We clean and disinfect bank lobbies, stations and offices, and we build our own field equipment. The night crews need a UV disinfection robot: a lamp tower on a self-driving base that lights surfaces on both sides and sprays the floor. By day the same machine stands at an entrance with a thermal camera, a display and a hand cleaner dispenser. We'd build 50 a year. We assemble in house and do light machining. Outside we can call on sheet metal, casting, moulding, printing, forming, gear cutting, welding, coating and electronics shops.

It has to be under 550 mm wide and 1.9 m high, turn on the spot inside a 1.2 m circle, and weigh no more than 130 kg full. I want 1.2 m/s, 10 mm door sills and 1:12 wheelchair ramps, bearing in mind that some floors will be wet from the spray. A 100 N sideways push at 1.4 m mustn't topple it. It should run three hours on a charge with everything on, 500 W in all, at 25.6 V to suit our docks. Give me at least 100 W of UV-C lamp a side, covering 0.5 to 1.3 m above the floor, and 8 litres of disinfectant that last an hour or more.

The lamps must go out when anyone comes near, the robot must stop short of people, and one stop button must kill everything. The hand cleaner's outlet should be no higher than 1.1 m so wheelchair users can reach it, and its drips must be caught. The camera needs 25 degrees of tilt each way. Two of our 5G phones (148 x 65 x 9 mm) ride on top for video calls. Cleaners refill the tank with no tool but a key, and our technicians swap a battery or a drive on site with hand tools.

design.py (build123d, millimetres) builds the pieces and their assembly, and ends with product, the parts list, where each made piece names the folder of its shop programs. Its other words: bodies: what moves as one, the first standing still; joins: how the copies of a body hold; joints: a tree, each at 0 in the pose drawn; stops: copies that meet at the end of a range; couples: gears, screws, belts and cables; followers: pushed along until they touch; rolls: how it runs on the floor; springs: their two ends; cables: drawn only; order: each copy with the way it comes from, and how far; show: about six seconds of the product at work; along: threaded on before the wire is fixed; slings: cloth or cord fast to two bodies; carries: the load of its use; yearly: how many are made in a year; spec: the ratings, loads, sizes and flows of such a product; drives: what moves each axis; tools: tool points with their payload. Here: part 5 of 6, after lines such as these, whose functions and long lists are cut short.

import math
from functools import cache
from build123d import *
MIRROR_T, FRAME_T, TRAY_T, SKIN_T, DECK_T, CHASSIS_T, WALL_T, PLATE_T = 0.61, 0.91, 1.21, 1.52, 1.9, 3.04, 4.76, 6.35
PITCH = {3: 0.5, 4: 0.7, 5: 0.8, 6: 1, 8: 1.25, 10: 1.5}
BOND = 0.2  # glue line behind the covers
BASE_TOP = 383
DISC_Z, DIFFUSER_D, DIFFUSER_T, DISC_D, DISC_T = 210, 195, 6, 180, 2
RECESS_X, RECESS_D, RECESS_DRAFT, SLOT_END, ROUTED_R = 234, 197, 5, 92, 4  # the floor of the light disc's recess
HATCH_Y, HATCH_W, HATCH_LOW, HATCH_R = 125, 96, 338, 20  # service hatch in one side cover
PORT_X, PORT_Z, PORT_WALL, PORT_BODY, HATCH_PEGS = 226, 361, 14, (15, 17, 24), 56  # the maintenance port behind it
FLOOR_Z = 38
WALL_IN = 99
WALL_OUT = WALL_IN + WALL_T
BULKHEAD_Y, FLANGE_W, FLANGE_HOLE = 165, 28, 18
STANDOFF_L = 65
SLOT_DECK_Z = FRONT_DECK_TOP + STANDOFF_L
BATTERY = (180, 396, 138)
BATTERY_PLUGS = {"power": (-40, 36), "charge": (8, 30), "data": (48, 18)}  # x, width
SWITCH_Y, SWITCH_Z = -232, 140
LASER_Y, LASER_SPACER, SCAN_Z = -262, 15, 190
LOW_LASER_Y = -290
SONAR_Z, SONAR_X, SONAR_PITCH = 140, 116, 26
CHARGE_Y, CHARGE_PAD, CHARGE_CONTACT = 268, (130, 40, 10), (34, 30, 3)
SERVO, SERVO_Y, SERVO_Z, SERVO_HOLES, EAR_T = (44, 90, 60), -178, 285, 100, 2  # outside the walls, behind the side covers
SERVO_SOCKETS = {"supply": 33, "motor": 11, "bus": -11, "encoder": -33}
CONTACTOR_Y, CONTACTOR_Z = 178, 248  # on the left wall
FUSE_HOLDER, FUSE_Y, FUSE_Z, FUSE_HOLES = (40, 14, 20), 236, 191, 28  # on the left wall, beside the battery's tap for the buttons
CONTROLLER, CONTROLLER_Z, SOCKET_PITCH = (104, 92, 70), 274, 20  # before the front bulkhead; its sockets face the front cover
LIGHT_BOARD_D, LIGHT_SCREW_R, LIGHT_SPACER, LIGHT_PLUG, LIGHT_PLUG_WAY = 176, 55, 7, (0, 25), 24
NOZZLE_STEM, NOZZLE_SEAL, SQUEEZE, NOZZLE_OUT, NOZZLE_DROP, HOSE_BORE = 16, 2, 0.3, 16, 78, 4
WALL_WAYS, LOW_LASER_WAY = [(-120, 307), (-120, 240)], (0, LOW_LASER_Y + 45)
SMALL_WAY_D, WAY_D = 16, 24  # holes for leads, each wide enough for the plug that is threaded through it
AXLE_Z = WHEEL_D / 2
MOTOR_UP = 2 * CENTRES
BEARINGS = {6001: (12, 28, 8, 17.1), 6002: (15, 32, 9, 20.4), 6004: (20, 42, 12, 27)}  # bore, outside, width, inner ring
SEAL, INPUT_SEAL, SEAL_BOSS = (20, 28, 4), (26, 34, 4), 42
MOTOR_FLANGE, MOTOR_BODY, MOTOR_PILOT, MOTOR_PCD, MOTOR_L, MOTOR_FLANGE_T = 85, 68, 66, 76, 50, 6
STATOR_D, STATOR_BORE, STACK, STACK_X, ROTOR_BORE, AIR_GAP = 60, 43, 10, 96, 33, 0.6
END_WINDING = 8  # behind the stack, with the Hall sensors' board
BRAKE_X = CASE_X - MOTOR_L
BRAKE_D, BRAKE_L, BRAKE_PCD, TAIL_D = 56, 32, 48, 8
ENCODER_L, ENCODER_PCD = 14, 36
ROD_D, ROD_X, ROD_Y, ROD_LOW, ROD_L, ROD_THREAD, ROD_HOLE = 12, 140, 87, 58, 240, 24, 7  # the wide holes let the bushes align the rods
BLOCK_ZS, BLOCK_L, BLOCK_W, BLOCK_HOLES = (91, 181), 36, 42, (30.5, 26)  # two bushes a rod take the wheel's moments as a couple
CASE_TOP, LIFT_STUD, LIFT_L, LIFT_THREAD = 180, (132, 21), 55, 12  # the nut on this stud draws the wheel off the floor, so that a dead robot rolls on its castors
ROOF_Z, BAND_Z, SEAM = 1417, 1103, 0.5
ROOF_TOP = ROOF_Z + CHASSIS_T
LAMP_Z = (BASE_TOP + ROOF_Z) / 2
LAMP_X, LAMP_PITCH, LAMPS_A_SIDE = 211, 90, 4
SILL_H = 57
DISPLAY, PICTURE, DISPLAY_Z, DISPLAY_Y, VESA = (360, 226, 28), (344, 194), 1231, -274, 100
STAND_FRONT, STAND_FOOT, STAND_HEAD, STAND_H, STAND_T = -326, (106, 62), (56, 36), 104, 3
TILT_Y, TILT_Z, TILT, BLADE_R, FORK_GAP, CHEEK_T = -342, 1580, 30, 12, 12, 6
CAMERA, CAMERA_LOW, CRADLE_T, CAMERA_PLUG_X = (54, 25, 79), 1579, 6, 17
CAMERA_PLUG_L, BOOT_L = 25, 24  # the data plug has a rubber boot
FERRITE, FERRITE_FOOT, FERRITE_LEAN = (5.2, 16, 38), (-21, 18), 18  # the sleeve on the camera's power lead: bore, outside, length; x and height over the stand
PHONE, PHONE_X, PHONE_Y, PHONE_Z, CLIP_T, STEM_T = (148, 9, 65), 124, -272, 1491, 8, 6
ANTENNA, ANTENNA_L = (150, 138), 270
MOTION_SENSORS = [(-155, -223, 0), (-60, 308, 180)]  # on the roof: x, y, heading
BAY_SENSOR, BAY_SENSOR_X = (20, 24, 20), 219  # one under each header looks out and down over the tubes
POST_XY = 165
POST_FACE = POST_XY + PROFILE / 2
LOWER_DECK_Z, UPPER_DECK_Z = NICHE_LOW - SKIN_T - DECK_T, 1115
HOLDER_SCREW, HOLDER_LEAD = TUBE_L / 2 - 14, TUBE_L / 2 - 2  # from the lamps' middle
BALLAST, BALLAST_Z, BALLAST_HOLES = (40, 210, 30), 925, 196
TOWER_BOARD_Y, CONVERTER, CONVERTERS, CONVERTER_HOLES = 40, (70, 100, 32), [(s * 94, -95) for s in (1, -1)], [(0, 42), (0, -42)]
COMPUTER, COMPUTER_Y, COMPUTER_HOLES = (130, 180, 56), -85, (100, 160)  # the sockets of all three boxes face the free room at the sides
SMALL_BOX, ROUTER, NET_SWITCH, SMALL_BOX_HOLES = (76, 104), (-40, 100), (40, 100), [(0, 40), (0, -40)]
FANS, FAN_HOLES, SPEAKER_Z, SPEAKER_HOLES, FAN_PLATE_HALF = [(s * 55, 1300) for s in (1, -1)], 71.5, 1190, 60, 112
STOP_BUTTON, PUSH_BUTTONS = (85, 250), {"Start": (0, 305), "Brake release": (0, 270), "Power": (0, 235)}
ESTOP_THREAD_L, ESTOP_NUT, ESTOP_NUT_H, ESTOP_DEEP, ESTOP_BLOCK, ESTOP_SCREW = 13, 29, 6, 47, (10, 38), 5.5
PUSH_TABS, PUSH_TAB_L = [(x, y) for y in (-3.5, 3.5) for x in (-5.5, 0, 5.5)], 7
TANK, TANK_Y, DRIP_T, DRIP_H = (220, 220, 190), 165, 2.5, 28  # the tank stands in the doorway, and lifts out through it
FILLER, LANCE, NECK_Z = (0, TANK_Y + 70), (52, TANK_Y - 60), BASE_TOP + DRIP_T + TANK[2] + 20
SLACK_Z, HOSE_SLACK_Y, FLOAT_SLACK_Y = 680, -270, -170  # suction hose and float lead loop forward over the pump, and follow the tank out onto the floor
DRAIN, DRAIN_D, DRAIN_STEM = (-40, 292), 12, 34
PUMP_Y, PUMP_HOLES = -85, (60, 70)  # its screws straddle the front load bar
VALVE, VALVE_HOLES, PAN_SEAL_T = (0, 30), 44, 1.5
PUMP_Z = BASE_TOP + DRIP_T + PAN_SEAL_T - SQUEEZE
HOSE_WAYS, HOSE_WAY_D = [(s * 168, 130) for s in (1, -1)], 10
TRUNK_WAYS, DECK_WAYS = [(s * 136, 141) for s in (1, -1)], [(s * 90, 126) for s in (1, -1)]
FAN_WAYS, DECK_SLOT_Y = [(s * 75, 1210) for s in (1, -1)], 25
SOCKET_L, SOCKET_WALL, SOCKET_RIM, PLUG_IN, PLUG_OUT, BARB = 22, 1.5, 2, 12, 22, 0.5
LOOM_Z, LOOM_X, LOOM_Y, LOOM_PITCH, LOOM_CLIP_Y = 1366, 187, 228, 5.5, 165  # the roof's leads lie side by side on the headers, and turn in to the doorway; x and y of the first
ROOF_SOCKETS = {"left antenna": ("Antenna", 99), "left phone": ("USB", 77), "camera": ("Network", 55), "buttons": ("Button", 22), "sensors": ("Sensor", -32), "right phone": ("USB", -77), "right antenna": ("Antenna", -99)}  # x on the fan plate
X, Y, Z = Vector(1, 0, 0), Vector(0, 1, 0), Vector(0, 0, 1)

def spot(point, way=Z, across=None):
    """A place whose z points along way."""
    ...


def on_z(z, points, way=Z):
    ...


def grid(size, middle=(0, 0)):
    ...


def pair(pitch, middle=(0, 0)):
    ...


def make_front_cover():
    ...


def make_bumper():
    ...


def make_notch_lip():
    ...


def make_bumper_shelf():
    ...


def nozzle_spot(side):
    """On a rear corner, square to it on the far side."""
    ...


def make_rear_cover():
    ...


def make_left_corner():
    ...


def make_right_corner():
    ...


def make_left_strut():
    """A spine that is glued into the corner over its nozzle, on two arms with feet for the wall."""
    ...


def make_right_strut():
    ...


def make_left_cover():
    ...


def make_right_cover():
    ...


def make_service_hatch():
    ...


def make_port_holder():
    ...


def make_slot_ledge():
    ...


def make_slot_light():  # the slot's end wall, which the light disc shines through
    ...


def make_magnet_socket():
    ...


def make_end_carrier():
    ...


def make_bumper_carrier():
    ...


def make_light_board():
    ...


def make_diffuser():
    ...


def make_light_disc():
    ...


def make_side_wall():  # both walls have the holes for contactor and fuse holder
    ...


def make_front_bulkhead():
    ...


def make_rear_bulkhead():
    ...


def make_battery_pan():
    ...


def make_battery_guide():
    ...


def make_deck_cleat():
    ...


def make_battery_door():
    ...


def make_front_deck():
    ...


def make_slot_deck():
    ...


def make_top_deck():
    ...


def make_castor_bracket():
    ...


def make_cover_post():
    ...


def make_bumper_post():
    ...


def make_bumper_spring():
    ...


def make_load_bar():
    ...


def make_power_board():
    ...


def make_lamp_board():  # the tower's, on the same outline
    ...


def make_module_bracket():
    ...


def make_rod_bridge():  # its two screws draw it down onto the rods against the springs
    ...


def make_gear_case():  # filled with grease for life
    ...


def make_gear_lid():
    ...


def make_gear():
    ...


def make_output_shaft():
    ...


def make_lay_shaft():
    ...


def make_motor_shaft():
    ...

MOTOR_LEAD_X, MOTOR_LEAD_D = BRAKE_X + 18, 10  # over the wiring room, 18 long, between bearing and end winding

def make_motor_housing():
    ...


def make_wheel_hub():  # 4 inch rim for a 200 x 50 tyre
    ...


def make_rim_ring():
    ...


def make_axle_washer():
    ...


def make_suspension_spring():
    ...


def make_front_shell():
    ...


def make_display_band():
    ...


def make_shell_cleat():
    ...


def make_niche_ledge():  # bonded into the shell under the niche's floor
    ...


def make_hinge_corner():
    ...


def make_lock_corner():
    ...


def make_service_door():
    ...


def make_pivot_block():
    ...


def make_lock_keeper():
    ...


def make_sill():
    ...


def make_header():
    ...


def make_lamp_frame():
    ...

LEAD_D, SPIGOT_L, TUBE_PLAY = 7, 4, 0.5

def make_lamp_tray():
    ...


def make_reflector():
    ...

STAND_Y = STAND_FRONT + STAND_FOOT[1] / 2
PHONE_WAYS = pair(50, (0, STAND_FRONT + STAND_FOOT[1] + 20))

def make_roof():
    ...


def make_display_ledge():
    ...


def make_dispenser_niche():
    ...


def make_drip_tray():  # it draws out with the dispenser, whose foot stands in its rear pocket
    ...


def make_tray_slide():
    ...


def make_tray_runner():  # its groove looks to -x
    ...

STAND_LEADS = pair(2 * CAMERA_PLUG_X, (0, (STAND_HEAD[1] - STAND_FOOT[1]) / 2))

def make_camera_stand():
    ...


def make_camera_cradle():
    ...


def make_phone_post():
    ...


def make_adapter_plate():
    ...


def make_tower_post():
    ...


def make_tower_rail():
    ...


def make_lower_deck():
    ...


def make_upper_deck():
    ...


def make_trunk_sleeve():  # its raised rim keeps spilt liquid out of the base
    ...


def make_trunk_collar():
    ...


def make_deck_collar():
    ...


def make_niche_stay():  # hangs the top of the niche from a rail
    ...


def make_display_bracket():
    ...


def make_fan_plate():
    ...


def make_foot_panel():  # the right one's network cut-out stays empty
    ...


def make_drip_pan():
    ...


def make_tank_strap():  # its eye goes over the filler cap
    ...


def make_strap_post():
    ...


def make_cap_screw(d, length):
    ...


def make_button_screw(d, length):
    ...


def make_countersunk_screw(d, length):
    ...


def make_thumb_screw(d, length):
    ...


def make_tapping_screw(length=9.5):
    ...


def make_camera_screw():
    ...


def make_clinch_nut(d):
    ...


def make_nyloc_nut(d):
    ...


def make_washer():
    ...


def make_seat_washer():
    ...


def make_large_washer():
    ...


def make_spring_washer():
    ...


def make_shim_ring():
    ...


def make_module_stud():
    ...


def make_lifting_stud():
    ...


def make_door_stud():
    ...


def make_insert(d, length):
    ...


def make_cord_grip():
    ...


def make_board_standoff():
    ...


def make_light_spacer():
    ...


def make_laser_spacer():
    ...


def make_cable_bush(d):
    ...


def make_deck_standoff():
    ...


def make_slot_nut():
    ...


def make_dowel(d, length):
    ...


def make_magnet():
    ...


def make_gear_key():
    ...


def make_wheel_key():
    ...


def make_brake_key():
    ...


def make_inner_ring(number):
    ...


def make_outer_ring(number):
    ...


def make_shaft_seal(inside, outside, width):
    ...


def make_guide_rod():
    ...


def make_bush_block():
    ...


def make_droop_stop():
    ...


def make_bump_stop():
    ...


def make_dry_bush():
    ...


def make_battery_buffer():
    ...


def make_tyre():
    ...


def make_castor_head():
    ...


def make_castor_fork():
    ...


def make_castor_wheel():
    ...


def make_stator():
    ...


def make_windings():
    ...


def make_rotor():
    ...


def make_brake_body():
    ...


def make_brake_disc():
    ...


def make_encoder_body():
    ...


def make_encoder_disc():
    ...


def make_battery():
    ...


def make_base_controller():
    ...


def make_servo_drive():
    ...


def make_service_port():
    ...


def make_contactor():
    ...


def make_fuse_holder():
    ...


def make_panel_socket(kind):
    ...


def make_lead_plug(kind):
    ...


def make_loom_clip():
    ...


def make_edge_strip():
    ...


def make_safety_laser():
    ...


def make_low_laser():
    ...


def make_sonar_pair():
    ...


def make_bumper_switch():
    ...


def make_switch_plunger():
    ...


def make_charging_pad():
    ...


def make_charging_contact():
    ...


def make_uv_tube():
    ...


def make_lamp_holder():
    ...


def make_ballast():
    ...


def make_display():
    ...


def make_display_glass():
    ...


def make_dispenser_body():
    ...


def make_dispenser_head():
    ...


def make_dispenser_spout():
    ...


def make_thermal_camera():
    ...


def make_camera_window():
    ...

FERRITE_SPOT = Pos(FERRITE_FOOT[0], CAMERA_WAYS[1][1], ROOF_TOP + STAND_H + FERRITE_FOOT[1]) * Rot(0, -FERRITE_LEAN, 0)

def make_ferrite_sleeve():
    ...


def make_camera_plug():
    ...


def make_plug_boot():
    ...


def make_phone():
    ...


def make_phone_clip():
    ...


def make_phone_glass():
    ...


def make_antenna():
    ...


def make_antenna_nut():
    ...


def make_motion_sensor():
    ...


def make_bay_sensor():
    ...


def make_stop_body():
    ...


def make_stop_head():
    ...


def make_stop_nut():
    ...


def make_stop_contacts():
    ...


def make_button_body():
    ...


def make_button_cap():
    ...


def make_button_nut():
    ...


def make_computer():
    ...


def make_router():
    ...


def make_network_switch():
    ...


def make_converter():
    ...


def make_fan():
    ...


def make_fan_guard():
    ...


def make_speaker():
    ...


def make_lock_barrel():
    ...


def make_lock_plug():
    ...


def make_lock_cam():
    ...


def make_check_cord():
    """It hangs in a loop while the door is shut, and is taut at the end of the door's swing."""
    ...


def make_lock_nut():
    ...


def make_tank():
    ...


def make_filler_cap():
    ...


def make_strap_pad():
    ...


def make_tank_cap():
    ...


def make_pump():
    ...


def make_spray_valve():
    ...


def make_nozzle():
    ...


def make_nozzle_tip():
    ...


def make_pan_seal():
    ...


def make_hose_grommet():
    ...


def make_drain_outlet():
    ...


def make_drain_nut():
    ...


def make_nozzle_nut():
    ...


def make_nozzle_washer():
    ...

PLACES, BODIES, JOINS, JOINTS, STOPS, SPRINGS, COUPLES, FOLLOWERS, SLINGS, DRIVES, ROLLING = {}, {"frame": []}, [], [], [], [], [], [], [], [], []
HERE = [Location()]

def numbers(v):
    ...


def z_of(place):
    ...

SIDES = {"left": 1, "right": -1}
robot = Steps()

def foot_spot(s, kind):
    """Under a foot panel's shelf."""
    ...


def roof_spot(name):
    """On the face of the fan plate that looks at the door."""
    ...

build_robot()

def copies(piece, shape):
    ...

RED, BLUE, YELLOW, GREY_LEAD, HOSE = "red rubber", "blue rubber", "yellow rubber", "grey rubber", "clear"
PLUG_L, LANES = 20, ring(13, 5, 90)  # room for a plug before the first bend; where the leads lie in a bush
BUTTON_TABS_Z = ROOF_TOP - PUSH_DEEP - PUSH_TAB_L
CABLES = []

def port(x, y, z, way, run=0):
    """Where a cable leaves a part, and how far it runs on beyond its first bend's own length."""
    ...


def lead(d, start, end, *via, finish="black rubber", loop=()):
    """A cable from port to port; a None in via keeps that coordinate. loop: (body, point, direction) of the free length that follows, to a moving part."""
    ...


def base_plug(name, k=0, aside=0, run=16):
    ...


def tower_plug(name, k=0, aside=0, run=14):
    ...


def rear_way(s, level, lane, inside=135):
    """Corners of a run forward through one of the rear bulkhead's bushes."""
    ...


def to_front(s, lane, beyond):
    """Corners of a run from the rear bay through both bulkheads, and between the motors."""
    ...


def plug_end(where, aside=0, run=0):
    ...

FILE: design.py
def socket_end(where, aside=0, run=0):
    return port(*(where * Pos(aside, 0, -SOCKET_L)).position, -z_of(where), run)


def down_trunk(s, lane, low, out=0):
    """Corners of a run from a foot panel down through the trunk, to beside a wall."""
    x, y = TRUNK_WAYS[0]
    return (s * (x + out), y + lane, BASE_TOP + 28), (None, None, low)


def up_deck(s, lane, high):
    """Corners of a run from a foot panel past the tank and through the lower deck."""
    x, y = DECK_WAYS[0]
    return (None, None, 650), (s * (x + lane), y, 745), (None, None, high)


def down_slot(low):
    """Corners of a run from a socket in the fan plate down through the upper deck."""
    return (None, DECK_SLOT_Y, None), (None, None, low)


def loom(s, lane, first):
    """Corners of a run along a header from y = first, and in through the jamb's notch."""
    return (s * (LOOM_X + lane * LOOM_PITCH), first, LOOM_Z), (None, LOOM_Y + lane * LOOM_PITCH, None)


def roof_plug(name, d, lane, aside=0):
    """The plug's end, for a lead that comes in along a lane of the loom."""
    return plug_end(roof_spot(name), aside, LOOM_Y + lane * LOOM_PITCH - plug_end(roof_spot(name))[0].Y - 4 * d)


def controller(column, row, run=0):
    return port(SOCKET_PITCH * column, 3 - BULKHEAD_Y - CONTROLLER[2], CONTROLLER_Z + SOCKET_PITCH * (row - 1.5), -Y, PLUG_L + run)


def servo(s, socket, run=0):
    return port(s * (WALL_OUT + SERVO[2] - 3), SERVO_Y, SERVO_Z + SERVO_SOCKETS[socket], X * s, 10 + run)


def computer(s, dy, run=0):
    return port(s * (COMPUTER[0] / 2 - 3), COMPUTER_Y + dy, UPPER_DECK_Z + DECK_T + 22, X * s, PLUG_L + 8 + run)


def router(dy, run=0):
    return port(ROUTER[0] - SMALL_BOX[0] / 2 + 3, ROUTER[1] + dy, UPPER_DECK_Z + DECK_T + 16, -X, PLUG_L + 8 + run)


def switch(dy, run=0):
    return port(NET_SWITCH[0] + SMALL_BOX[0] / 2 - 3, NET_SWITCH[1] + dy, UPPER_DECK_Z + DECK_T + 13, X, PLUG_L + 8 + run)


def converter(k, dx, end, run=2):
    return port(CONVERTERS[k][0] + dx, CONVERTERS[k][1] + end * CONVERTER[1] / 2, LOWER_DECK_Z + DECK_T + 16, Y * end, run)


def wire_base():
    top, (high, low) = FLOOR_Z + CHASSIS_T + BATTERY[2] + 18, WALL_WAYS

    def battery(plug, dx, y=236, run=0):
        return port(BATTERY_PLUGS[plug][0] + dx, y, top, Z, run)

    def contactor(dz, dy=0, run=0):
        return port(WALL_OUT + 50, CONTACTOR_Y + dy, CONTACTOR_Z + dz, X, run)

    def coil_tab(dz, run=0):
        return port(WALL_OUT + 20, CONTACTOR_Y + 22, CONTACTOR_Z + dz, Y, run)

    def fuse(end):
        return port(WALL_IN - FUSE_HOLDER[2] + 4, FUSE_Y + end * FUSE_HOLES / 2, FUSE_Z + FUSE_HOLDER[1] / 2, Z)

    left, right = foot_spot(1, "Signal"), foot_spot(-1, "Signal")
    lead(7, contactor(-12), battery("power", 12, 242, 14), (None, 268, None), (0, None, None), finish=RED)
    lead(7, contactor(12, 3.6, 0), base_plug("in", aside=-3.6, run=40), (None, 244, 292), (30, None, None), finish=RED)
    lead(7, battery("power", 0, 229, 50), base_plug("in", aside=3.6, run=20))
    lead(7, plug_end(foot_spot(1, "Supply")), contactor(12, -3.6), *down_trunk(1, -14, 310), (182, None, CONTACTOR_Z + 12), finish=RED)
    lead(7, plug_end(foot_spot(-1, "Supply")), battery("power", -12, 242, 8), *down_trunk(-1, -14, 250), (None, 200, 240))
    lead(4, battery("data", 5, 244, 1), fuse(1), finish=RED)
    lead(4, battery("data", -4, 242, 18), coil_tab(-16, 26))
    lead(4, battery("data", 0, 229, 12), controller(1, 2, 16), *to_front(1, 0, 49), finish=GREY_LEAD)
    lead(4, plug_end(left, -4), coil_tab(12, 8), *down_trunk(1, 14, 308, 3), (None, 224, None), finish=GREY_LEAD)
    lead(4, plug_end(left), fuse(-1), *down_trunk(1, 10, 296, -3), (None, 208, None), (83, 222, 268), finish=RED)
    lead(4, plug_end(left, 4), base_plug("release", run=22), *down_trunk(1, 5, 301, 3), (None, 200, None), (95, 214, 285), (76, None, 238), finish=GREY_LEAD)
    lead(4, plug_end(right, -3), base_plug("start", run=24), *down_trunk(-1, 5, 300), (None, 200, None), (-105, 204, 280), (-88, None, 200), finish=GREY_LEAD)
    lead(4, plug_end(right, 3), base_plug("stop", run=16), *down_trunk(-1, 14, 308), (None, 190, None), (-95, 208, 300), (-85, None, 240), finish=YELLOW)
    lead(5, base_plug("steady", 2, run=14), controller(-1, 2, 12), *to_front(-1, 0, 49), finish=RED)
    lead(4, base_plug("control", run=14), controller(2, 2), *to_front(1, 2, 34), finish=GREY_LEAD)
    lead(5, port(40, LASER_Y + 68, SLOT_DECK_Z - 1, Z, 20), controller(0, 0), (70, -225, None), (None, -268, 234), finish=BLUE)
    lead(4, port(0, LOW_LASER_Y + 25, 84, Y, 4), controller(-1, 0, 8), (None, None, 114), (None, -171, None), (None, None, 205), (-70, -215, 210), (None, -270, 234), finish=BLUE)
    lead(5, port(PORT_BODY[2] - 4 - PORT_X, HATCH_Y - PORT_BODY[0] / 2 + BOND, PORT_Z, -Y, 300), controller(-1, 3), (-150, -255, None), (-40, -272, 345), finish=BLUE)
    lead(5, plug_end(foot_spot(1, "Network")), controller(1, 3), *down_trunk(1, -4, 312), (165, 110, 318), (190, 90, 339), (None, -190, None), (150, -240, None), (40, -272, 345), finish=BLUE)
    for k, (side, s) in enumerate(SIDES.items()):
        carriage, axis = f"{side} suspension", AXLE_Z + MOTOR_UP
        lead(7, port(s * CHARGE_PAD[0] / 2, CHARGE_Y + 4, FLOOR_Z - CHARGE_PAD[2] / 2, X * s, 44), battery("charge", s * 8, 243), (None, None, top + 24), (s * 50, 276, None), finish=RED if s > 0 else "black rubber")
        lead(7, base_plug("switched", 1 - k, run=4), servo(s, "supply"), *rear_way(s, 1, 4, 120), (s * 45, 40, 325), (None, high[0], high[1] + 8), (s * 80, None, high[1] + 5), (s * 199, None, None), finish=RED)
        lead(7, servo(s, "motor"), port(s * 86, -52, 308, Vector(-0.3 * s, -1, -0.1).normalized(), -14), (None, high[0], high[1] - 4), (s * 58, None, None), finish="orange rubber",
             loop=[(carriage, (s * MOTOR_LEAD_X, 0, axis + MOTOR_BODY / 2 + 6), -Z), (carriage, (s * MOTOR_LEAD_X, 0, axis + STATOR_D / 2), -Z)])
        for y in (-2, 0, 2):  # its sheath ends in the cord grip, and the three phases bend to the end winding; the Hall wires beside them are not drawn
            ends = [((s * MOTOR_LEAD_X, y, axis + STATOR_D / 2), -Z), ((s * (STACK_X - END_WINDING), 1.5 * y, axis + STATOR_BORE / 2 + 1.5), X * s)]
            CABLES.append({"d": 1.8, "finish": "orange rubber", "through": [[carriage, numbers(p), numbers(way)] for p, way in ends]})
        lead(4, servo(s, "encoder"), port(s * 24, -66, 204, -Y, 10), (None, *low), (s * 60, None, None), finish=GREY_LEAD, loop=[(carriage, (s * (BRAKE_X - BRAKE_L - 7), -ENCODER_PCD / 2 - 3.5, axis), Y)])
        lead(4, base_plug("driven", 1 - k, run=8), port(s * 58, 84, 208, Y, 0), *rear_way(s, 0, 3), loop=[(carriage, (s * (BRAKE_X - 20), BRAKE_D / 2, axis), -Y)])
        lead(4, servo(s, "bus"), controller(s, 1, 8), (None, -230, None), (s * 110, -276, 270), finish=GREY_LEAD)
        lead(4, base_plug("guard", 1 - k, run=2), controller(2 * s, 3), *to_front(s, 4, 34), finish=YELLOW)
        lead(4, port(s * SONAR_X, 258, SONAR_Z + 24, Z, 30), controller(0, 2 + k, 26), (s * 100, 225, 212), *to_front(s, 1, 59), finish=GREY_LEAD)
        lead(4, port(s * (WALL_OUT + 8), SWITCH_Y + 18, SWITCH_Z + 2, Y, 40), controller(2 * s, 0), (s * 125, -126, None), (None, None, 205), (s * 175, -170, 232), (None, -230, None), (s * 110, -268, 243), finish=GREY_LEAD)
        lead(4, port(s * RECESS_X, LIGHT_PLUG[0], DISC_Z + LIGHT_PLUG[1], X * -s, 10), controller(2 * s, 1), (None, -220, None), (s * 110, -268, 265), finish=GREY_LEAD)


def wire_lamps():
    for k, s in enumerate(SIDES.values()):
        for j, middle in enumerate((LAMP_PITCH, -LAMP_PITCH)):
            lead(5, tower_plug("ballast", 2 * k + j, run=40), port(s * (POST_FACE - BALLAST[2]), middle, BALLAST_Z - 70, X * -s), finish=RED)
            for e in (1, -1):
                for y in (middle + LAMP_PITCH / 2, middle - LAMP_PITCH / 2):
                    z, behind_panel = BALLAST_Z + e * (BALLAST[1] / 2 - 15), [(None, None, 700), (s * 163.8, None, 620)] * (e < 0)
                    holder = port(s * (POST_FACE + TRAY_T + MIRROR_T - SPIGOT_L), y, LAMP_Z + e * HOLDER_LEAD, X * -s, 21 * (e > 0))
                    lead(3.5, port(s * (POST_XY - 6), middle + (y - middle) / 5, z, Z * e), holder, (s * 142.8, y, z + e * 38), *behind_panel, finish="white rubber")

def wire_tower():
    (way_x, way_y), slot, back = DECK_WAYS[0], DECK_SLOT_Y, DISPLAY_Y + DISPLAY[2] - 3
    sensors = roof_spot("sensors")
    for k, (name, n) in enumerate((("stop", 0), ("motion", 0), ("motion", 1), ("start", 0), ("motion", 3), ("motion", 2))):
        lead(4, socket_end(sensors, 7 * k - 21), tower_plug(name, n, run=60), *down_slot(1000), finish=GREY_LEAD if name == "start" else YELLOW)
    lead(5, socket_end(sensors, 21), converter(1, 8, 1), *down_slot(1040), (-86, -23, 940), finish=RED)
    lead(5, socket_end(roof_spot("camera"), run=PLUG_L), computer(1, -50, 12), (122, COMPUTER_Y - 50, 1300), finish=BLUE)
    lead(5, socket_end(foot_spot(1, "Network")), switch(-40), *up_deck(1, -4, 870), (105, slot - 3, 1060), (None, None, 1135), finish=BLUE)
    lead(4, tower_plug("control", run=80), computer(-1, 70), (-80, slot, 1060), (None, None, 1139), finish=GREY_LEAD)
    lead(4, tower_plug("driven", 1), port(-75, PUMP_Y, PUMP_Z + 40, -X, 6), (4 - way_x, way_y, None), (None, None, 720), (-97, PUMP_Y, 620))
    lead(4, tower_plug("driven", 0), port(*VALVE, PUMP_Z + 66, Z, 200), (way_x + 1, way_y - 5.5, None), (None, None, 735))
    lead(4, tower_plug("level", run=30), port(LANCE[0] + 16, LANCE[1], NECK_Z + 4, Z, 60), (way_x + 10, 40, None), (None, way_y - 5.5, None), (None, None, 745),
         (None, FLOAT_SLACK_Y, SLACK_Z), (LANCE[0] + 5, None, None), finish=GREY_LEAD)  # its loop is tied to the suction hose; the tie is not drawn
    lead(5, converter(0, 10, 1), computer(1, 70), (None, None, 900), (80, slot, 1060), (None, None, 1139), finish=RED)
    lead(4, converter(1, -12, 1), router(-40), (None, None, 900), (-105, slot, 1060), (None, None, 1135), finish=RED)
    lead(4, converter(1, -4, 1), switch(-20, 12), (None, None, 960), (93, slot, 1075), (None, None, 1150), (131, 50, None), finish=RED)
    lead(4, converter(1, -10, -1), port(-10, back, DISPLAY_Z, Y, 18), (None, None, 1000), (-104, -209, 1060), (None, None, DISPLAY_Z), finish=RED)
    lead(5, computer(1, -70), port(10, back, DISPLAY_Z, Y, 20), (None, None, DISPLAY_Z), (60, -205, None))
    lead(4, computer(1, 50), switch(0), (None, None, 1180), (119, NET_SWITCH[1], None), finish=BLUE)
    lead(4, switch(40), router(40), (None, None, 1175), (-119, None, None), finish=BLUE)
    lead(4, computer(-1, 50), port(-38, POST_FACE + 28, SPEAKER_Z + 16, -X, 0), (None, None, SPEAKER_Z + 16), (-72, 140, None), (None, POST_FACE + 28, None))
    for k, (side, s) in enumerate(SIDES.items()):
        lead(7, socket_end(foot_spot(s, "Supply")), tower_plug("in", aside=s * 3.6, run=20), *up_deck(s, -14, 843), finish=RED if s > 0 else "black rubber")
        lead(5, socket_end(foot_spot(s, "Signal")), socket_end(roof_spot("buttons"), -s * 6), *up_deck(s, 17, 880), (ROOF_SOCKETS["buttons"][1] + s * 6, slot + 6, 1040), (None, None, LOOM_Z), finish=GREY_LEAD if s > 0 else YELLOW)
        lead(5, tower_plug("steady", k, run=30), converter(k, -s * 24, 1), (s * 70, -23, None), finish=RED)
        lead(3, tower_plug("steady", 2, s * 2, 70), port(s * 78, POST_FACE + 17, FANS[k][1] - 40, -Z, 35), (s * 64, slot, 960), (None, None, FAN_WAYS[k][1] + 3), (s * 78, 150, None))
        lead(3, socket_end(roof_spot(f"{side} antenna"), run=PLUG_L), port(ROUTER[0] + s * 20, ROUTER[1], UPPER_DECK_Z + DECK_T + 32, Z, 130))
        lead(3.5, socket_end(roof_spot(f"{side} phone"), run=PLUG_L), computer(s, -30), (s * 104, COMPUTER_Y - 30, 1260))


def wire_roof():
    """Every lead of the roof ends in a plug at the fan plate, but for the link between two buttons."""
    def button(name, tab):
        return port(PUSH_BUTTONS[name][0] + PUSH_TABS[tab][0], PUSH_BUTTONS[name][1] + PUSH_TABS[tab][1], BUTTON_TABS_Z, -Z, 1)

    def stop(s):
        return port(STOP_BUTTON[0] + s * ESTOP_BLOCK[0], STOP_BUTTON[1] + ESTOP_BLOCK[1] / 2, ROOF_TOP - ESTOP_DEEP + 8, Y, 4 + 4 * s)

    lead(4, button("Power", 3), button("Brake release", 3), finish=RED)
    lead(4, button("Power", 2), roof_plug("buttons", 4, -1, 9), finish=GREY_LEAD)
    lead(4, button("Brake release", 5), roof_plug("buttons", 4, 0, 3), finish=GREY_LEAD)
    lead(4, button("Start", 5), roof_plug("buttons", 4, 0, -3), finish=GREY_LEAD)
    lead(4, stop(-1), roof_plug("buttons", 4, 0, -9), (40, None, None), finish=YELLOW)
    lead(4, stop(1), roof_plug("sensors", 4, 0, -14), (40, None, 1352), (-18, 280, None), finish=YELLOW)
    lead(4, button("Start", 0), roof_plug("sensors", 4, 4, -7), finish=GREY_LEAD)
    lead(4, port(*MOTION_SENSORS[1][:2], ROOF_TOP, -Z, 38), roof_plug("sensors", 4, 6), finish=YELLOW)
    lead(4, port(*MOTION_SENSORS[0][:2], ROOF_TOP, -Z, 24), roof_plug("sensors", 4, 3, 14), *loom(-1, 3, -205), finish=YELLOW)
    for k, (side, s) in enumerate(SIDES.items()):
        under_buttons = [(60, None, None), (36, None, 1356), (-11, None, None)] * (s > 0)
        lead(4, port(s * BAY_SENSOR_X, 0, ROOF_Z - SILL_H, Z, 8), roof_plug("sensors", 4, 2 - 2 * s, -7 - 14 * s), (None, 35, None), *loom(s, 4, 90), *under_buttons, finish=YELLOW)
        lead(3, port(s * ANTENNA[0], ANTENNA[1], ROOF_TOP - 11, -Z), roof_plug(f"{side} antenna", 3, 0), (s * LOOM_X, None, None), (None, LOOM_Y, LOOM_Z))
        lead(3.5, port(s * (PHONE_X - PHONE[0] / 2), PHONE_Y + PHONE[1] / 2, PHONE_Z, X * -s, 2), roof_plug(f"{side} phone", 3.5, 1), (*PHONE_WAYS[k], 1460), (None, None, LOOM_Z), *loom(s, 1, -205))
    x, y, top = CAMERA_PLUG_X, STAND_Y + STAND_LEADS[0][1], ROOF_TOP + STAND_H
    plug_y, plug_z, lane = TILT_Y - BLADE_R - CRADLE_T - CAMERA[1] / 2, CAMERA_LOW - CAMERA_PLUG_L, LOOM_X + 2 * LOOM_PITCH
    lead(5, roof_plug("camera", 5, 2), port(x, y, top, -Z, 138), (lane, None, None), (None, -230, None),
         loop=[("frame", (x + 2, y - 16, top + 17), -Y), ("frame", (x + 3, y - 32, top), -Z), ("camera tilt", (x + 2, plug_y + 16, plug_z - BOOT_L - 24), -Y), ("camera tilt", (x, plug_y, plug_z - BOOT_L), Z)])
    lead(5, roof_plug("sensors", 5, 2, 21), port(-x, y, top, -Z, 138), (-lane, None, None), (None, -230, None),
         loop=[*[("frame", (FERRITE_SPOT * Pos(0, 0, z)).position, z_of(FERRITE_SPOT)) for z in (0, FERRITE[2])], ("frame", (-x - 24, y - 18, top + 73), (-0.3, -1, 0)),
               ("frame", (-x - 29, y - 37, top + 54), -Z), ("frame", (-x - 29, y - 37, top + 36), -Z),
               ("camera tilt", (-x - 14, plug_y + 14, plug_z - 21), (0.7, -0.72, 0)), ("camera tilt", (-x, plug_y, plug_z), Z)])


def lay_hoses():
    """6 x 4 hose: tank, pump, valve, two nozzles; every joint lies over the pan or at a nozzle. The pan drains to the floor."""
    lead(6, port(*LANCE, NECK_Z + 18, Z, 6), port(52, PUMP_Y - 40, PUMP_Z + 55, -Y, 4), (None, None, SLACK_Z), (None, HOSE_SLACK_Y, None), (None, None, PUMP_Z + 55), finish=HOSE)
    lead(6, port(52, PUMP_Y + 40, PUMP_Z + 55, Y), port(0, VALVE[1] - 18, PUMP_Z + 20, -Y), finish=HOSE)
    for (x, y), s in zip(HOSE_WAYS, SIDES.values()):
        inlet = nozzle_spot(s) * Pos(0, 0, NOZZLE_SEAL - SQUEEZE - NOZZLE_STEM)
        lead(6, port(s * 17, VALVE[1], PUMP_Z + 20, X * s), port(*inlet.position, -z_of(inlet), 6), (s * 70, None, PUMP_Z + 40), (x, None, None), (None, y, None), (None, None, 308), (s * 205, 190, 295), (None, None, 180), finish=HOSE)
    lead(10, port(*DRAIN, BASE_TOP + DRIP_T - DRAIN_STEM, -Z, 106), port(-160, 282, FLOOR_Z - 8, Z, 130), finish=HOSE)


wire_base()
wire_lamps()
wire_tower()
wire_roof()
lay_hoses()


if __name__ == "__main__":
    assembly = Compound(children=[
        *copies("Battery pan", make_battery_pan()),  # Battery pan
        *copies("Front bulkhead", make_front_bulkhead()),  # Front bulkhead
        *copies("Cover post", make_cover_post()),  # Cover post
        *copies("Rear bulkhead", make_rear_bulkhead()),  # Rear bulkhead
        *copies("Side wall", make_side_wall()),  # Side wall
        *copies("Castor bracket", make_castor_bracket()),  # Castor bracket
        *copies("Deck cleat", make_deck_cleat()),  # Deck cleat
        *copies("Battery guide", make_battery_guide()),  # Battery guide
        *copies("Front deck", make_front_deck()),  # Front deck
        *copies("Slot deck", make_slot_deck()),  # Slot deck
        *copies("Bumper carrier", make_bumper_carrier()),  # Bumper carrier
        *copies("Bumper post", make_bumper_post()),  # Bumper post
        *copies("Bumper", make_bumper()),  # Bumper
        *copies("Notch lip", make_notch_lip()),  # Notch lip
        *copies("Bumper shelf", make_bumper_shelf()),  # Bumper shelf
        *copies("Bumper spring", make_bumper_spring()),  # Bumper spring
        *copies("Power board", make_power_board()),  # Power board
        *copies("Lamp board", make_lamp_board()),  # Lamp board
        *copies("Motor shaft", make_motor_shaft()),  # Motor shaft
        *copies("Motor housing", make_motor_housing()),  # Motor housing
        *copies("Lay shaft", make_lay_shaft()),  # Lay shaft
        *copies("Gear", make_gear()),  # Gear
        *copies("Output shaft", make_output_shaft()),  # Output shaft
        *copies("Gear case", make_gear_case()),  # Gear case
        *copies("Gear lid", make_gear_lid()),  # Gear lid
        *copies("Suspension spring", make_suspension_spring()),  # Suspension spring
        *copies("Module bracket", make_module_bracket()),  # Module bracket
        *copies("Rod bridge", make_rod_bridge()),  # Rod bridge
        *copies("Wheel hub", make_wheel_hub()),  # Wheel hub
        *copies("Rim ring", make_rim_ring()),  # Rim ring
        *copies("Top deck", make_top_deck()),  # Top deck
        *copies("Load bar", make_load_bar()),  # Load bar
        *copies("Battery door", make_battery_door()),  # Battery door
        *copies("Front cover", make_front_cover()),  # Front cover
        *copies("End carrier", make_end_carrier()),  # End carrier
        *copies("Rear cover", make_rear_cover()),  # Rear cover
        *copies("Left corner", make_left_corner()),  # Left corner
        *copies("Right corner", make_right_corner()),  # Right corner
        *copies("Left strut", make_left_strut()),  # Left strut
        *copies("Right strut", make_right_strut()),  # Right strut
        *copies("Left cover", make_left_cover()),  # Left cover
        *copies("Magnet socket", make_magnet_socket()),  # Magnet socket
        *copies("Light board", make_light_board()),  # Light board
        *copies("Diffuser", make_diffuser()),  # Diffuser
        *copies("Light disc", make_light_disc()),  # Light disc
        *copies("Slot ledge", make_slot_ledge()),  # Slot ledge
        *copies("Slot light", make_slot_light()),  # Slot light
        *copies("Right cover", make_right_cover()),  # Right cover
        *copies("Service hatch", make_service_hatch()),  # Service hatch
        *copies("Port holder", make_port_holder()),  # Port holder
        *copies("Adapter plate", make_adapter_plate()),  # Adapter plate
        *copies("Tower post", make_tower_post()),  # Tower post
        *copies("Tower rail", make_tower_rail()),  # Tower rail
        *copies("Sill", make_sill()),  # Sill
        *copies("Header", make_header()),  # Header
        *copies("Trunk sleeve", make_trunk_sleeve()),  # Trunk sleeve
        *copies("Drip pan", make_drip_pan()),  # Drip pan
        *copies("Tank strap", make_tank_strap()),  # Tank strap
        *copies("Strap post", make_strap_post()),  # Strap post
        *copies("Foot panel", make_foot_panel()),  # Foot panel
        *copies("Lower deck", make_lower_deck()),  # Lower deck
        *copies("Trunk collar", make_trunk_collar()),  # Trunk collar
        *copies("Upper deck", make_upper_deck()),  # Upper deck
        *copies("Deck collar", make_deck_collar()),  # Deck collar
        *copies("Display ledge", make_display_ledge()),  # Display ledge
        *copies("Display bracket", make_display_bracket()),  # Display bracket
        *copies("Fan plate", make_fan_plate()),  # Fan plate
        *copies("Niche stay", make_niche_stay()),  # Niche stay
        *copies("Dispenser niche", make_dispenser_niche()),  # Dispenser niche
        *copies("Drip tray", make_drip_tray()),  # Drip tray
        *copies("Tray runner", make_tray_runner()),  # Tray runner
        *copies("Tray slide", make_tray_slide()),  # Tray slide
        *copies("Lamp tray", make_lamp_tray()),  # Lamp tray
        *copies("Reflector", make_reflector()),  # Reflector
        *copies("Front shell", make_front_shell()),  # Front shell
        *copies("Display band", make_display_band()),  # Display band
        *copies("Shell cleat", make_shell_cleat()),  # Shell cleat
        *copies("Niche ledge", make_niche_ledge()),  # Niche ledge
        *copies("Hinge corner", make_hinge_corner()),  # Hinge corner
        *copies("Lock corner", make_lock_corner()),  # Lock corner
        *copies("Lock keeper", make_lock_keeper()),  # Lock keeper
        *copies("Service door", make_service_door()),  # Service door
        *copies("Pivot block", make_pivot_block()),  # Pivot block
        *copies("Roof", make_roof()),  # Roof
        *copies("Camera stand", make_camera_stand()),  # Camera stand
        *copies("Phone post", make_phone_post()),  # Phone post
        *copies("Camera cradle", make_camera_cradle()),  # Camera cradle
        *copies("Lamp frame", make_lamp_frame()),  # Lamp frame
        *copies("Axle washer", make_axle_washer()),  # Axle washer
        *copies("Charging pad", make_charging_pad()),  # Charging pad
        *copies("Charging contact", make_charging_contact()),  # Charging contact
        *copies("Cable bush 24", make_cable_bush(24)),  # Cable bush 24
        *copies("Board standoff", make_board_standoff()),  # Board standoff
        *copies("Module stud", make_module_stud()),  # Module stud
        *copies("Cable bush 16", make_cable_bush(16)),  # Cable bush 16
        *copies("Contactor", make_contactor()),  # Contactor
        *copies("Fuse holder", make_fuse_holder()),  # Fuse holder
        *copies("Castor head", make_castor_head()),  # Castor head
        *copies("Castor fork", make_castor_fork()),  # Castor fork
        *copies("Castor wheel", make_castor_wheel()),  # Castor wheel
        *copies("Sonar pair", make_sonar_pair()),  # Sonar pair
        *copies("Bumper switch", make_bumper_switch()),  # Bumper switch
        *copies("Switch plunger", make_switch_plunger()),  # Switch plunger
        *copies("Low laser", make_low_laser()),  # Low laser
        *copies("Laser spacer", make_laser_spacer()),  # Laser spacer
        *copies("Safety laser", make_safety_laser()),  # Safety laser
        *copies("Deck standoff", make_deck_standoff()),  # Deck standoff
        *copies("Servo drive", make_servo_drive()),  # Servo drive
        *copies("Service port", make_service_port()),  # Service port
        *copies("Rotor", make_rotor()),  # Rotor
        *copies("Bearing 6001 inner ring", make_inner_ring(6001)),  # Bearing 6001 inner ring
        *copies("Bearing 6001 outer ring", make_outer_ring(6001)),  # Bearing 6001 outer ring
        *copies("Brake key", make_brake_key()),  # Brake key
        *copies("Stator", make_stator()),  # Stator
        *copies("Windings", make_windings()),  # Windings
        *copies("Cord grip", make_cord_grip()),  # Cord grip
        *copies("Brake body", make_brake_body()),  # Brake body
        *copies("Brake disc", make_brake_disc()),  # Brake disc
        *copies("Encoder body", make_encoder_body()),  # Encoder body
        *copies("Encoder disc", make_encoder_disc()),  # Encoder disc
        *copies("Gear key", make_gear_key()),  # Gear key
        *copies("Bearing 6002 inner ring", make_inner_ring(6002)),  # Bearing 6002 inner ring
        *copies("Bearing 6002 outer ring", make_outer_ring(6002)),  # Bearing 6002 outer ring
        *copies("Bearing 6004 inner ring", make_inner_ring(6004)),  # Bearing 6004 inner ring
        *copies("Bearing 6004 outer ring", make_outer_ring(6004)),  # Bearing 6004 outer ring
        *copies("Shaft seal", make_shaft_seal(*SEAL)),  # Shaft seal
        *copies("Input seal", make_shaft_seal(*INPUT_SEAL)),  # Input seal
        *copies("Bush block", make_bush_block()),  # Bush block
        *copies("Dry bush", make_dry_bush()),  # Dry bush
        *copies("Lifting stud", make_lifting_stud()),  # Lifting stud
        *copies("Guide rod", make_guide_rod()),  # Guide rod
        *copies("Droop stop", make_droop_stop()),  # Droop stop
        *copies("Bump stop", make_bump_stop()),  # Bump stop
        *copies("Shim ring", make_shim_ring()),  # Shim ring
        *copies("Wheel key", make_wheel_key()),  # Wheel key
        *copies("Tyre", make_tyre()),  # Tyre
        *copies("Base controller", make_base_controller()),  # Base controller
        *copies("Battery", make_battery()),  # Battery
        *copies("Battery buffer", make_battery_buffer()),  # Battery buffer
        *copies("Magnet", make_magnet()),  # Magnet
        *copies("Nozzle", make_nozzle()),  # Nozzle
        *copies("Nozzle tip", make_nozzle_tip()),  # Nozzle tip
        *copies("Pan seal", make_pan_seal()),  # Pan seal
        *copies("Hose grommet", make_hose_grommet()),  # Hose grommet
        *copies("Drain outlet", make_drain_outlet()),  # Drain outlet
        *copies("Drain nut", make_drain_nut()),  # Drain nut
        *copies("Light spacer", make_light_spacer()),  # Light spacer
        *copies("Insert", make_insert(3, 5)),  # Insert
        *copies("Cleat insert", make_insert(4, 8)),  # Cleat insert
        *copies("Tank", make_tank()),  # Tank
        *copies("Tank cap", make_tank_cap()),  # Tank cap
        *copies("Filler cap", make_filler_cap()),  # Filler cap
        *copies("Strap pad", make_strap_pad()),  # Strap pad
        *copies("Spray valve", make_spray_valve()),  # Spray valve
        *copies("Pump", make_pump()),  # Pump
        *copies("Converter", make_converter()),  # Converter
        *copies("Computer", make_computer()),  # Computer
        *copies("Router", make_router()),  # Router
        *copies("Network switch", make_network_switch()),  # Network switch
        *copies("Display", make_display()),  # Display
        *copies("Display glass", make_display_glass()),  # Display glass
        *copies("Fan", make_fan()),  # Fan
        *copies("Fan guard", make_fan_guard()),  # Fan guard
        *copies("Speaker", make_speaker()),  # Speaker
        *copies("Dispenser body", make_dispenser_body()),  # Dispenser body
        *copies("Dispenser head", make_dispenser_head()),  # Dispenser head
        *copies("Dispenser spout", make_dispenser_spout()),  # Dispenser spout
        *copies("Ballast", make_ballast()),  # Ballast
        *copies("Lamp holder", make_lamp_holder()),  # Lamp holder
        *copies("Door stud", make_door_stud()),  # Door stud
        *copies("Lock barrel", make_lock_barrel()),  # Lock barrel
        *copies("Lock plug", make_lock_plug()),  # Lock plug
        *copies("Lock cam", make_lock_cam()),  # Lock cam
        *copies("Check cord", make_check_cord()),  # Check cord
        *copies("Phone clip", make_phone_clip()),  # Phone clip
        *copies("Motion sensor", make_motion_sensor()),  # Motion sensor
        *copies("Bay sensor", make_bay_sensor()),  # Bay sensor
        *copies("Antenna", make_antenna()),  # Antenna
        *copies("Stop body", make_stop_body()),  # Stop body
        *copies("Stop head", make_stop_head()),  # Stop head
        *copies("Stop contacts", make_stop_contacts()),  # Stop contacts
        *copies("Start button", make_button_body()),  # Start button
        *copies("Start cap", make_button_cap()),  # Start cap
        *copies("Brake release button", make_button_body()),  # Brake release button
        *copies("Brake release cap", make_button_cap()),  # Brake release cap
        *copies("Power button", make_button_body()),  # Power button
        *copies("Power cap", make_button_cap()),  # Power cap
        *copies("Phone", make_phone()),  # Phone
        *copies("Phone glass", make_phone_glass()),  # Phone glass
        *copies("Thermal camera", make_thermal_camera()),  # Thermal camera
        *copies("Camera window", make_camera_window()),  # Camera window
        *copies("Ferrite sleeve", make_ferrite_sleeve()),  # Ferrite sleeve
        *copies("Camera plug", make_camera_plug()),  # Camera plug
        *copies("Plug boot", make_plug_boot()),  # Plug boot
        *copies("Loom clip", make_loom_clip()),  # Loom clip
        *copies("Edge strip", make_edge_strip()),  # Edge strip
        *copies("Antenna socket", make_panel_socket("Antenna")),  # Antenna socket
        *copies("Antenna plug", make_lead_plug("Antenna")),  # Antenna plug
        *copies("USB socket", make_panel_socket("USB")),  # USB socket
        *copies("USB plug", make_lead_plug("USB")),  # USB plug
        *copies("Network socket", make_panel_socket("Network")),  # Network socket
        *copies("Network plug", make_lead_plug("Network")),  # Network plug
        *copies("Button socket", make_panel_socket("Button")),  # Button socket
        *copies("Button plug", make_lead_plug("Button")),  # Button plug
        *copies("Sensor socket", make_panel_socket("Sensor")),  # Sensor socket
        *copies("Sensor plug", make_lead_plug("Sensor")),  # Sensor plug
        *copies("Signal socket", make_panel_socket("Signal")),  # Signal socket
        *copies("Signal plug", make_lead_plug("Signal")),  # Signal plug
        *copies("Supply socket", make_panel_socket("Supply")),  # Supply socket
        *copies("Supply plug", make_lead_plug("Supply")),  # Supply plug
        *copies("UV tube", make_uv_tube()),  # UV tube
        *copies("Antenna nut", make_antenna_nut()),  # Antenna nut
        *copies("Brake release nut", make_button_nut()),  # Brake release nut
        *copies("Button screw M3x16", make_button_screw(3, 16)),  # Button screw M3x16
        *copies("Button screw M3x8", make_button_screw(3, 8)),  # Button screw M3x8
        *copies("Button screw M4x10", make_button_screw(4, 10)),  # Button screw M4x10
        *copies("Button screw M4x12", make_button_screw(4, 12)),  # Button screw M4x12
        *copies("Button screw M4x16", make_button_screw(4, 16)),  # Button screw M4x16
        *copies("Button screw M4x6", make_button_screw(4, 6)),  # Button screw M4x6
        *copies("Button screw M4x8", make_button_screw(4, 8)),  # Button screw M4x8
        *copies("Button screw M5x10", make_button_screw(5, 10)),  # Button screw M5x10
        *copies("Button screw M5x12", make_button_screw(5, 12)),  # Button screw M5x12
        *copies("Button screw M5x16", make_button_screw(5, 16)),  # Button screw M5x16
        *copies("Button screw M6x10", make_button_screw(6, 10)),  # Button screw M6x10
        *copies("Button screw M6x12", make_button_screw(6, 12)),  # Button screw M6x12
        *copies("Button screw M6x16", make_button_screw(6, 16)),  # Button screw M6x16
        *copies("Button screw M6x20", make_button_screw(6, 20)),  # Button screw M6x20
        *copies("Button screw M8x20", make_button_screw(8, 20)),  # Button screw M8x20
        *copies("Camera screw", make_camera_screw()),  # Camera screw
        *copies("Cap screw M3x20", make_cap_screw(3, 20)),  # Cap screw M3x20
        *copies("Cap screw M3x40", make_cap_screw(3, 40)),  # Cap screw M3x40
        *copies("Cap screw M4x12", make_cap_screw(4, 12)),  # Cap screw M4x12
        *copies("Cap screw M4x35", make_cap_screw(4, 35)),  # Cap screw M4x35
        *copies("Cap screw M4x6", make_cap_screw(4, 6)),  # Cap screw M4x6
        *copies("Cap screw M5x16", make_cap_screw(5, 16)),  # Cap screw M5x16
        *copies("Cap screw M5x20", make_cap_screw(5, 20)),  # Cap screw M5x20
        *copies("Cap screw M5x25", make_cap_screw(5, 25)),  # Cap screw M5x25
        *copies("Cap screw M5x30", make_cap_screw(5, 30)),  # Cap screw M5x30
        *copies("Cap screw M6x16", make_cap_screw(6, 16)),  # Cap screw M6x16
        *copies("Cap screw M6x20", make_cap_screw(6, 20)),  # Cap screw M6x20
        *copies("Cap screw M6x25", make_cap_screw(6, 25)),  # Cap screw M6x25
        *copies("Cap screw M8x25", make_cap_screw(8, 25)),  # Cap screw M8x25
        *copies("Clinch nut M4", make_clinch_nut(4)),  # Clinch nut M4
        *copies("Clinch nut M5", make_clinch_nut(5)),  # Clinch nut M5
        *copies("Clinch nut M6", make_clinch_nut(6)),  # Clinch nut M6
        *copies("Countersunk screw M4x10", make_countersunk_screw(4, 10)),  # Countersunk screw M4x10
        *copies("Countersunk screw M6x14", make_countersunk_screw(6, 14)),  # Countersunk screw M6x14
        *copies("Dowel 5x26", make_dowel(5, 26)),  # Dowel 5x26
        *copies("Dowel 6x20", make_dowel(6, 20)),  # Dowel 6x20
        *copies("Large washer", make_large_washer()),  # Large washer
        *copies("Lock nut", make_lock_nut()),  # Lock nut
        *copies("Long tapping screw", make_tapping_screw(13)),  # Long tapping screw
        *copies("Nozzle nut", make_nozzle_nut()),  # Nozzle nut
        *copies("Nozzle washer", make_nozzle_washer()),  # Nozzle washer
        *copies("Nyloc nut M10", make_nyloc_nut(10)),  # Nyloc nut M10
        *copies("Nyloc nut M4", make_nyloc_nut(4)),  # Nyloc nut M4
        *copies("Nyloc nut M5", make_nyloc_nut(5)),  # Nyloc nut M5
        *copies("Nyloc nut M6", make_nyloc_nut(6)),  # Nyloc nut M6
        *copies("Pivot washer", make_washer()),  # Pivot washer
        *copies("Power nut", make_button_nut()),  # Power nut
        *copies("Slot nut", make_slot_nut()),  # Slot nut
        *copies("Spring washer", make_spring_washer()),  # Spring washer
        *copies("Start nut", make_button_nut()),  # Start nut
        *copies("Stop nut", make_stop_nut()),  # Stop nut
        *copies("Tapping screw", make_tapping_screw()),  # Tapping screw
        *copies("Thumb screw M5x10", make_thumb_screw(5, 10)),  # Thumb screw M5x10
        *copies("Thumb screw M5x30", make_thumb_screw(5, 30)),  # Thumb screw M5x30
        *copies("Washer M6", make_washer()),  # Washer M6
        *copies("Washer M12", make_seat_washer()),  # Washer M12
    ])


# ================================================================ product
WHITE, GREY, BLACK = "#e8e8e4", "#8d8f94", "#141416"
ALU, BAR = "aluminium 5052-H32", "aluminium 6061-T6"


def made(material, finish, *names, **more):
    return {name: {"folder": name.lower().replace(" ", "_"), "material": material, "finish": finish, **more} for name in names}


def bought(name, material, finish, grams, threads=()):
    return {"bought": name, "material": material, "finish": finish, "grams": grams, **({"threads": list(threads)} if threads else {})}


def thread(d, spots, depth, male=False, pitch=None):
    """Threads that run from each spot down its z."""
    return [{"male": male, "d": d, "pitch": pitch or PITCH[d], "from": numbers(s.position), "to": numbers(s.position - z_of(s) * depth)} for s in spots]


def under(points, d=4, depth=10):
    return thread(d, on_z(0, points, -Z), depth)


AXIS = [(0, 0)]
STANDARDS = {"Cap screw": "ISO4762", "Button screw": "ISO7380", "Countersunk screw": "ISO10642", "Clinch nut": "CLINCH", "Nyloc nut": "ISO10511", "Washer": "ISO7089", "Dowel": "ISO2338"}
MOTOR = "frameless torque motor 60 x 10, bore 33, 0.5 N m, 24 V 9 A winding, Hall sensors"
BRAKE, ENCODER = "spring-applied brake 56 x 32 with the light spring set, 0.4 N m, 24 V 9 W, bore 8, with friction flange", "optical kit encoder, 1000 lines, bore 8, 5 V"
CASTOR, SWITCH = "swivel castor 75 x 25, trail 25, M10 x 25 stem, 60 kg", "plunger switch 24 V, 2 NC, opens within 1 mm, 6 mm travel"
MONITOR, DISPENSER = "open-frame monitor 15.6 inch, 12 V 10 W, VESA 100", "free-standing touchless hand cleaner dispenser with its own four C cells, 1 litre, 1.5 ml a dose, filled under its lift-off head"
DOCK, STOP = "docking contact pad, two poles, 30 A, with brass inserts", "emergency stop button 22 mm, 40 mm head, twist release, 6 NC"
THERMAL, MOBILE, LOCK = "thermal and colour camera 54 x 25 x 79, 12 V 3 W, with M12 plugs", "5G phone, 6.1 inch", "cam lock 19 x 30, keyed"
NOZZLE = "anti-drip misting nozzle G1/8, 0.2 orifice, 80 degree side fan, on a push-in bulkhead elbow M10"
BUTTONS = {name: f"panel push button 22 mm, {'latching' if name == 'Power' else 'momentary'}, two poles, flush, 5 A" for name in PUSH_BUTTONS}
MATES = {"Antenna": "latching coaxial, 50 ohm", "USB": "latching USB", "Network": "RJ45", "Button": "12 poles, 4.2 pitch, 7 A", "Sensor": "24 poles, 4.2 pitch, 6 A", "Signal": "6 poles, 4.2 pitch, 8 A",
         "Supply": "one pole, finger-proof, 55 A"}

PIECES = {
    **made("ABS", f"{WHITE} plastic", "Front cover", "Bumper", "Rear cover", "Left corner", "Right corner", "Bumper shelf"),
    **made("ABS", f"{GREY} plastic", "Left cover", "Right cover", "Slot ledge", "Battery guide"),
    **made("ABS", "#b4b4bc plastic", "Light disc"),
    **made("acrylic", "#a49cff plastic", "Diffuser", "Slot light"),
    **made("PA12", f"{WHITE} plastic", "Notch lip", "Magnet socket", "End carrier", "Left strut", "Right strut", "Tray runner", "Shell cleat", "Niche ledge"),
    **made("PA12", f"{WHITE} paint", "Drip tray"),
    **made("PA12", f"{GREY} plastic", "Service hatch"),
    **made("PA12", f"{BLACK} plastic", "Bumper carrier", "Port holder", "Pivot block", "Lock keeper", "Camera stand", "Camera cradle", "Phone post", "Trunk sleeve", "Trunk collar", "Deck collar"),
    **made("HDPE", "white plastic", "Drip pan"),
    **made("FR4", "green", "Light board", "Power board", "Lamp board"),
    **made("mild steel S235", f"{BLACK} paint", "Side wall", "Front bulkhead", "Rear bulkhead", "Battery pan", "Battery door"),  # their weight steadies the robot against a push
    **made(ALU, f"{BLACK} paint", "Slot deck", "Top deck", "Display band", "Display ledge"),
    **made(ALU, f"{WHITE} paint", "Front shell", "Hinge corner", "Lock corner", "Service door", "Sill", "Header", "Roof", "Dispenser niche"),
    **made(ALU, "aluminium", "Lamp tray", "Lower deck", "Upper deck", "Display bracket", "Fan plate", "Niche stay", "Foot panel"),
    **made("aluminium 1050-H14", "polished aluminium", "Reflector"),
    **made(BAR, f"{BLACK} paint", "Front deck"),
    **made(BAR, "aluminium", "Adapter plate", "Gear case", "Gear lid", "Motor housing", "Wheel hub", "Deck cleat"),
    **made("aluminium 6063-T6", "aluminium", "Load bar", "Tower post", "Tower rail"),
    **made("stainless steel 304", "stainless steel", "Lamp frame", "Tank strap", "Tray slide"),
    **made("stainless steel 303", "stainless steel", "Strap post"),
    **made("structural steel S355", "zinc steel", "Module bracket", "Rod bridge", "Castor bracket", "Axle washer", "Rim ring"),
    **made("free-cutting steel 11SMnPb30", "zinc steel", "Cover post", "Bumper post"),
    **made("alloy steel 42CrMo4", "steel", "Gear", "Output shaft", "Lay shaft", "Motor shaft"),
    **made("spring steel", "blackened steel", "Suspension spring", "Bumper spring"),
    **{name: {"bought": f"{STANDARDS[kind]} {size}"} for name in PLACES for kind, _, size in [name.rpartition(" ")] if kind in STANDARDS},
    **{f"Bearing {number} {part} ring": {"bought": f"BEARING {number}"} for number in BEARINGS for part in ("inner", "outer")},
    **{f"Thumb screw M5x{n}": bought(f"knurled thumb screw M5 x {n}, with collar", "stainless steel 303", "stainless steel", 16, thread(5, HERE, n, True)) for n in (10, 30)},
    "Tapping screw": {"bought": "TAPPING 3.5x9.5"},
    "Long tapping screw": {"bought": "TAPPING 3.5x13"},
    "Door stud": {"bought": "STUD M4x10"},
    "Insert": {"bought": "INSERT M3x5"},
    "Cleat insert": {"bought": "INSERT M4x8"},
    "Module stud": {"bought": "STUD M6x25"},
    "Lifting stud": bought("stud bolt M6 x 55, DIN 976, with locking patch", "mild steel", "zinc steel", 10, thread(6, on_z(LIFT_L, AXIS), LIFT_L, True)),
    "Board standoff": {"bought": "STANDOFF M3x12"},
    "Magnet": {"bought": "MAGNET 12x3"},
    "Pivot washer": {"bought": "NYLON M6"},
    "Camera screw": bought("button head screw 1/4-20 x 1/2", "stainless steel 304", "stainless steel", 4, thread(6.35, HERE, 12.7, True, 1.27)),
    "Large washer": bought("large washer M6 x 18", "mild steel", "zinc steel", 3),
    "Spring washer": bought("spring lock washer M6, DIN 127 B, 6.1 x 11.8 x 1.6", "spring steel", "zinc steel", 1),
    "Shim ring": bought("shim ring 17 x 24 x 1, steel, DIN 988", "steel C45", "steel", 2),
    "Cord grip": bought("strain relief bush for a 7 cable in a 10 hole", "PA6", "black plastic", 1),
    "Check cord": bought("check cord 3 mm with crimped eyes M6 and M4", "polyester cord", "black", 8),
    "Strap pad": bought("self-adhesive foam pad 40 x 20 x 5", "foam", "black rubber", 1),
    **{f"Cable bush {d}": bought(f"snap-in cable bush for a {d} hole", "PA6", "black plastic", d / 20) for d in (SMALL_WAY_D, WAY_D)},
    "Light spacer": bought("spacer M3 x 7", "PA6", "white plastic", 0.2),
    "Laser spacer": bought("spacer M5 x 15", "aluminium", "aluminium", 2),

    "Deck standoff": bought("hexagon standoff M5 x 65", "mild steel", "zinc steel", 25, thread(5, [spot((0, 0, STANDOFF_L)), spot((0, 0, 0), -Z)], 12)),
    "Slot nut": bought("T-slot nut M6 for slot 8, with sprung ball", "mild steel", "zinc steel", 10, thread(6, on_z(1.2, AXIS), 6.7)),
    "Gear key": bought("parallel key DIN 6885 A 5 x 5 x 12", "steel C45", "steel", 2),
    "Wheel key": bought("parallel key DIN 6885 A 5 x 5 x 20", "steel C45", "steel", 4),
    "Brake key": bought("parallel key DIN 6885 A 2 x 2 x 8", "steel C45", "steel", 0.2),
    "Shaft seal": bought("shaft seal 20 x 28 x 4", "rubber NBR", "black rubber", 3),
    "Input seal": bought("springless shaft seal 26 x 34 x 4", "rubber NBR", "black rubber", 3),
    "Dry bush": bought("PTFE-lined dry bush 13 x 15 x 10", "PTFE on steel", "zinc steel", 3),
    "Guide rod": bought("hardened and ground shaft 12 h6 x 240, tapped M6", "hardened shaft steel", "chrome", 203, thread(6, [spot((0, 0, ROD_L)), spot((0, 0, 0), -Z)], ROD_THREAD)),
    "Bush block": bought("housed linear ball bush 12, block 42 x 36 x 28, 410 N, 598 N static", "aluminium", "aluminium", 102, under(grid(BLOCK_HOLES), 5, 12)),
    "Droop stop": bought("buffer ring 12 x 22 x 5", "rubber NBR", "black rubber", 2),
    "Bump stop": bought("polyurethane buffer tube 12 x 16, cut to 84.5", "TPU", "#c8a020 plastic", 10),
    "Battery buffer": bought("self-adhesive rubber buffer 25 x 22", "rubber", "black rubber", 12),
    "Tyre": bought("foam-filled non-marking tyre 200 x 50, for a split 4 inch rim", "rubber", "#3a3a3c rubber", 760),
    "Castor head": bought(CASTOR, "zinc steel", "zinc steel", 65, thread(10, on_z(25, AXIS), 25, True)),
    "Castor fork": bought(CASTOR, "zinc steel", "zinc steel", 118),
    "Castor wheel": bought(CASTOR, "rubber", "#3a3a3c rubber", 101),
    "Stator": bought(MOTOR, "laminated silicon steel", "steel", 68),
    "Windings": bought(MOTOR, "copper, potted", "copper", 72),
    "Rotor": bought(MOTOR, "steel ring with neodymium magnets", "nickel", 54),
    "Brake body": bought(BRAKE, "mild steel S235", "zinc steel", 355, thread(3, on_z(BRAKE_L, pair(ENCODER_PCD)), 8)),
    "Brake disc": bought(BRAKE, "steel hub with linings", "black", 25),
    "Encoder body": bought(ENCODER, "PBT-GF30", "black plastic", 12),
    "Encoder disc": bought(ENCODER, "aluminium", "aluminium", 3),
    "Battery": bought("lithium iron phosphate battery 25.6 V 72 Ah, with protection, thermistor, switched charging port and 50 A fuse", "ABS V0", "#23406e plastic", 19000),
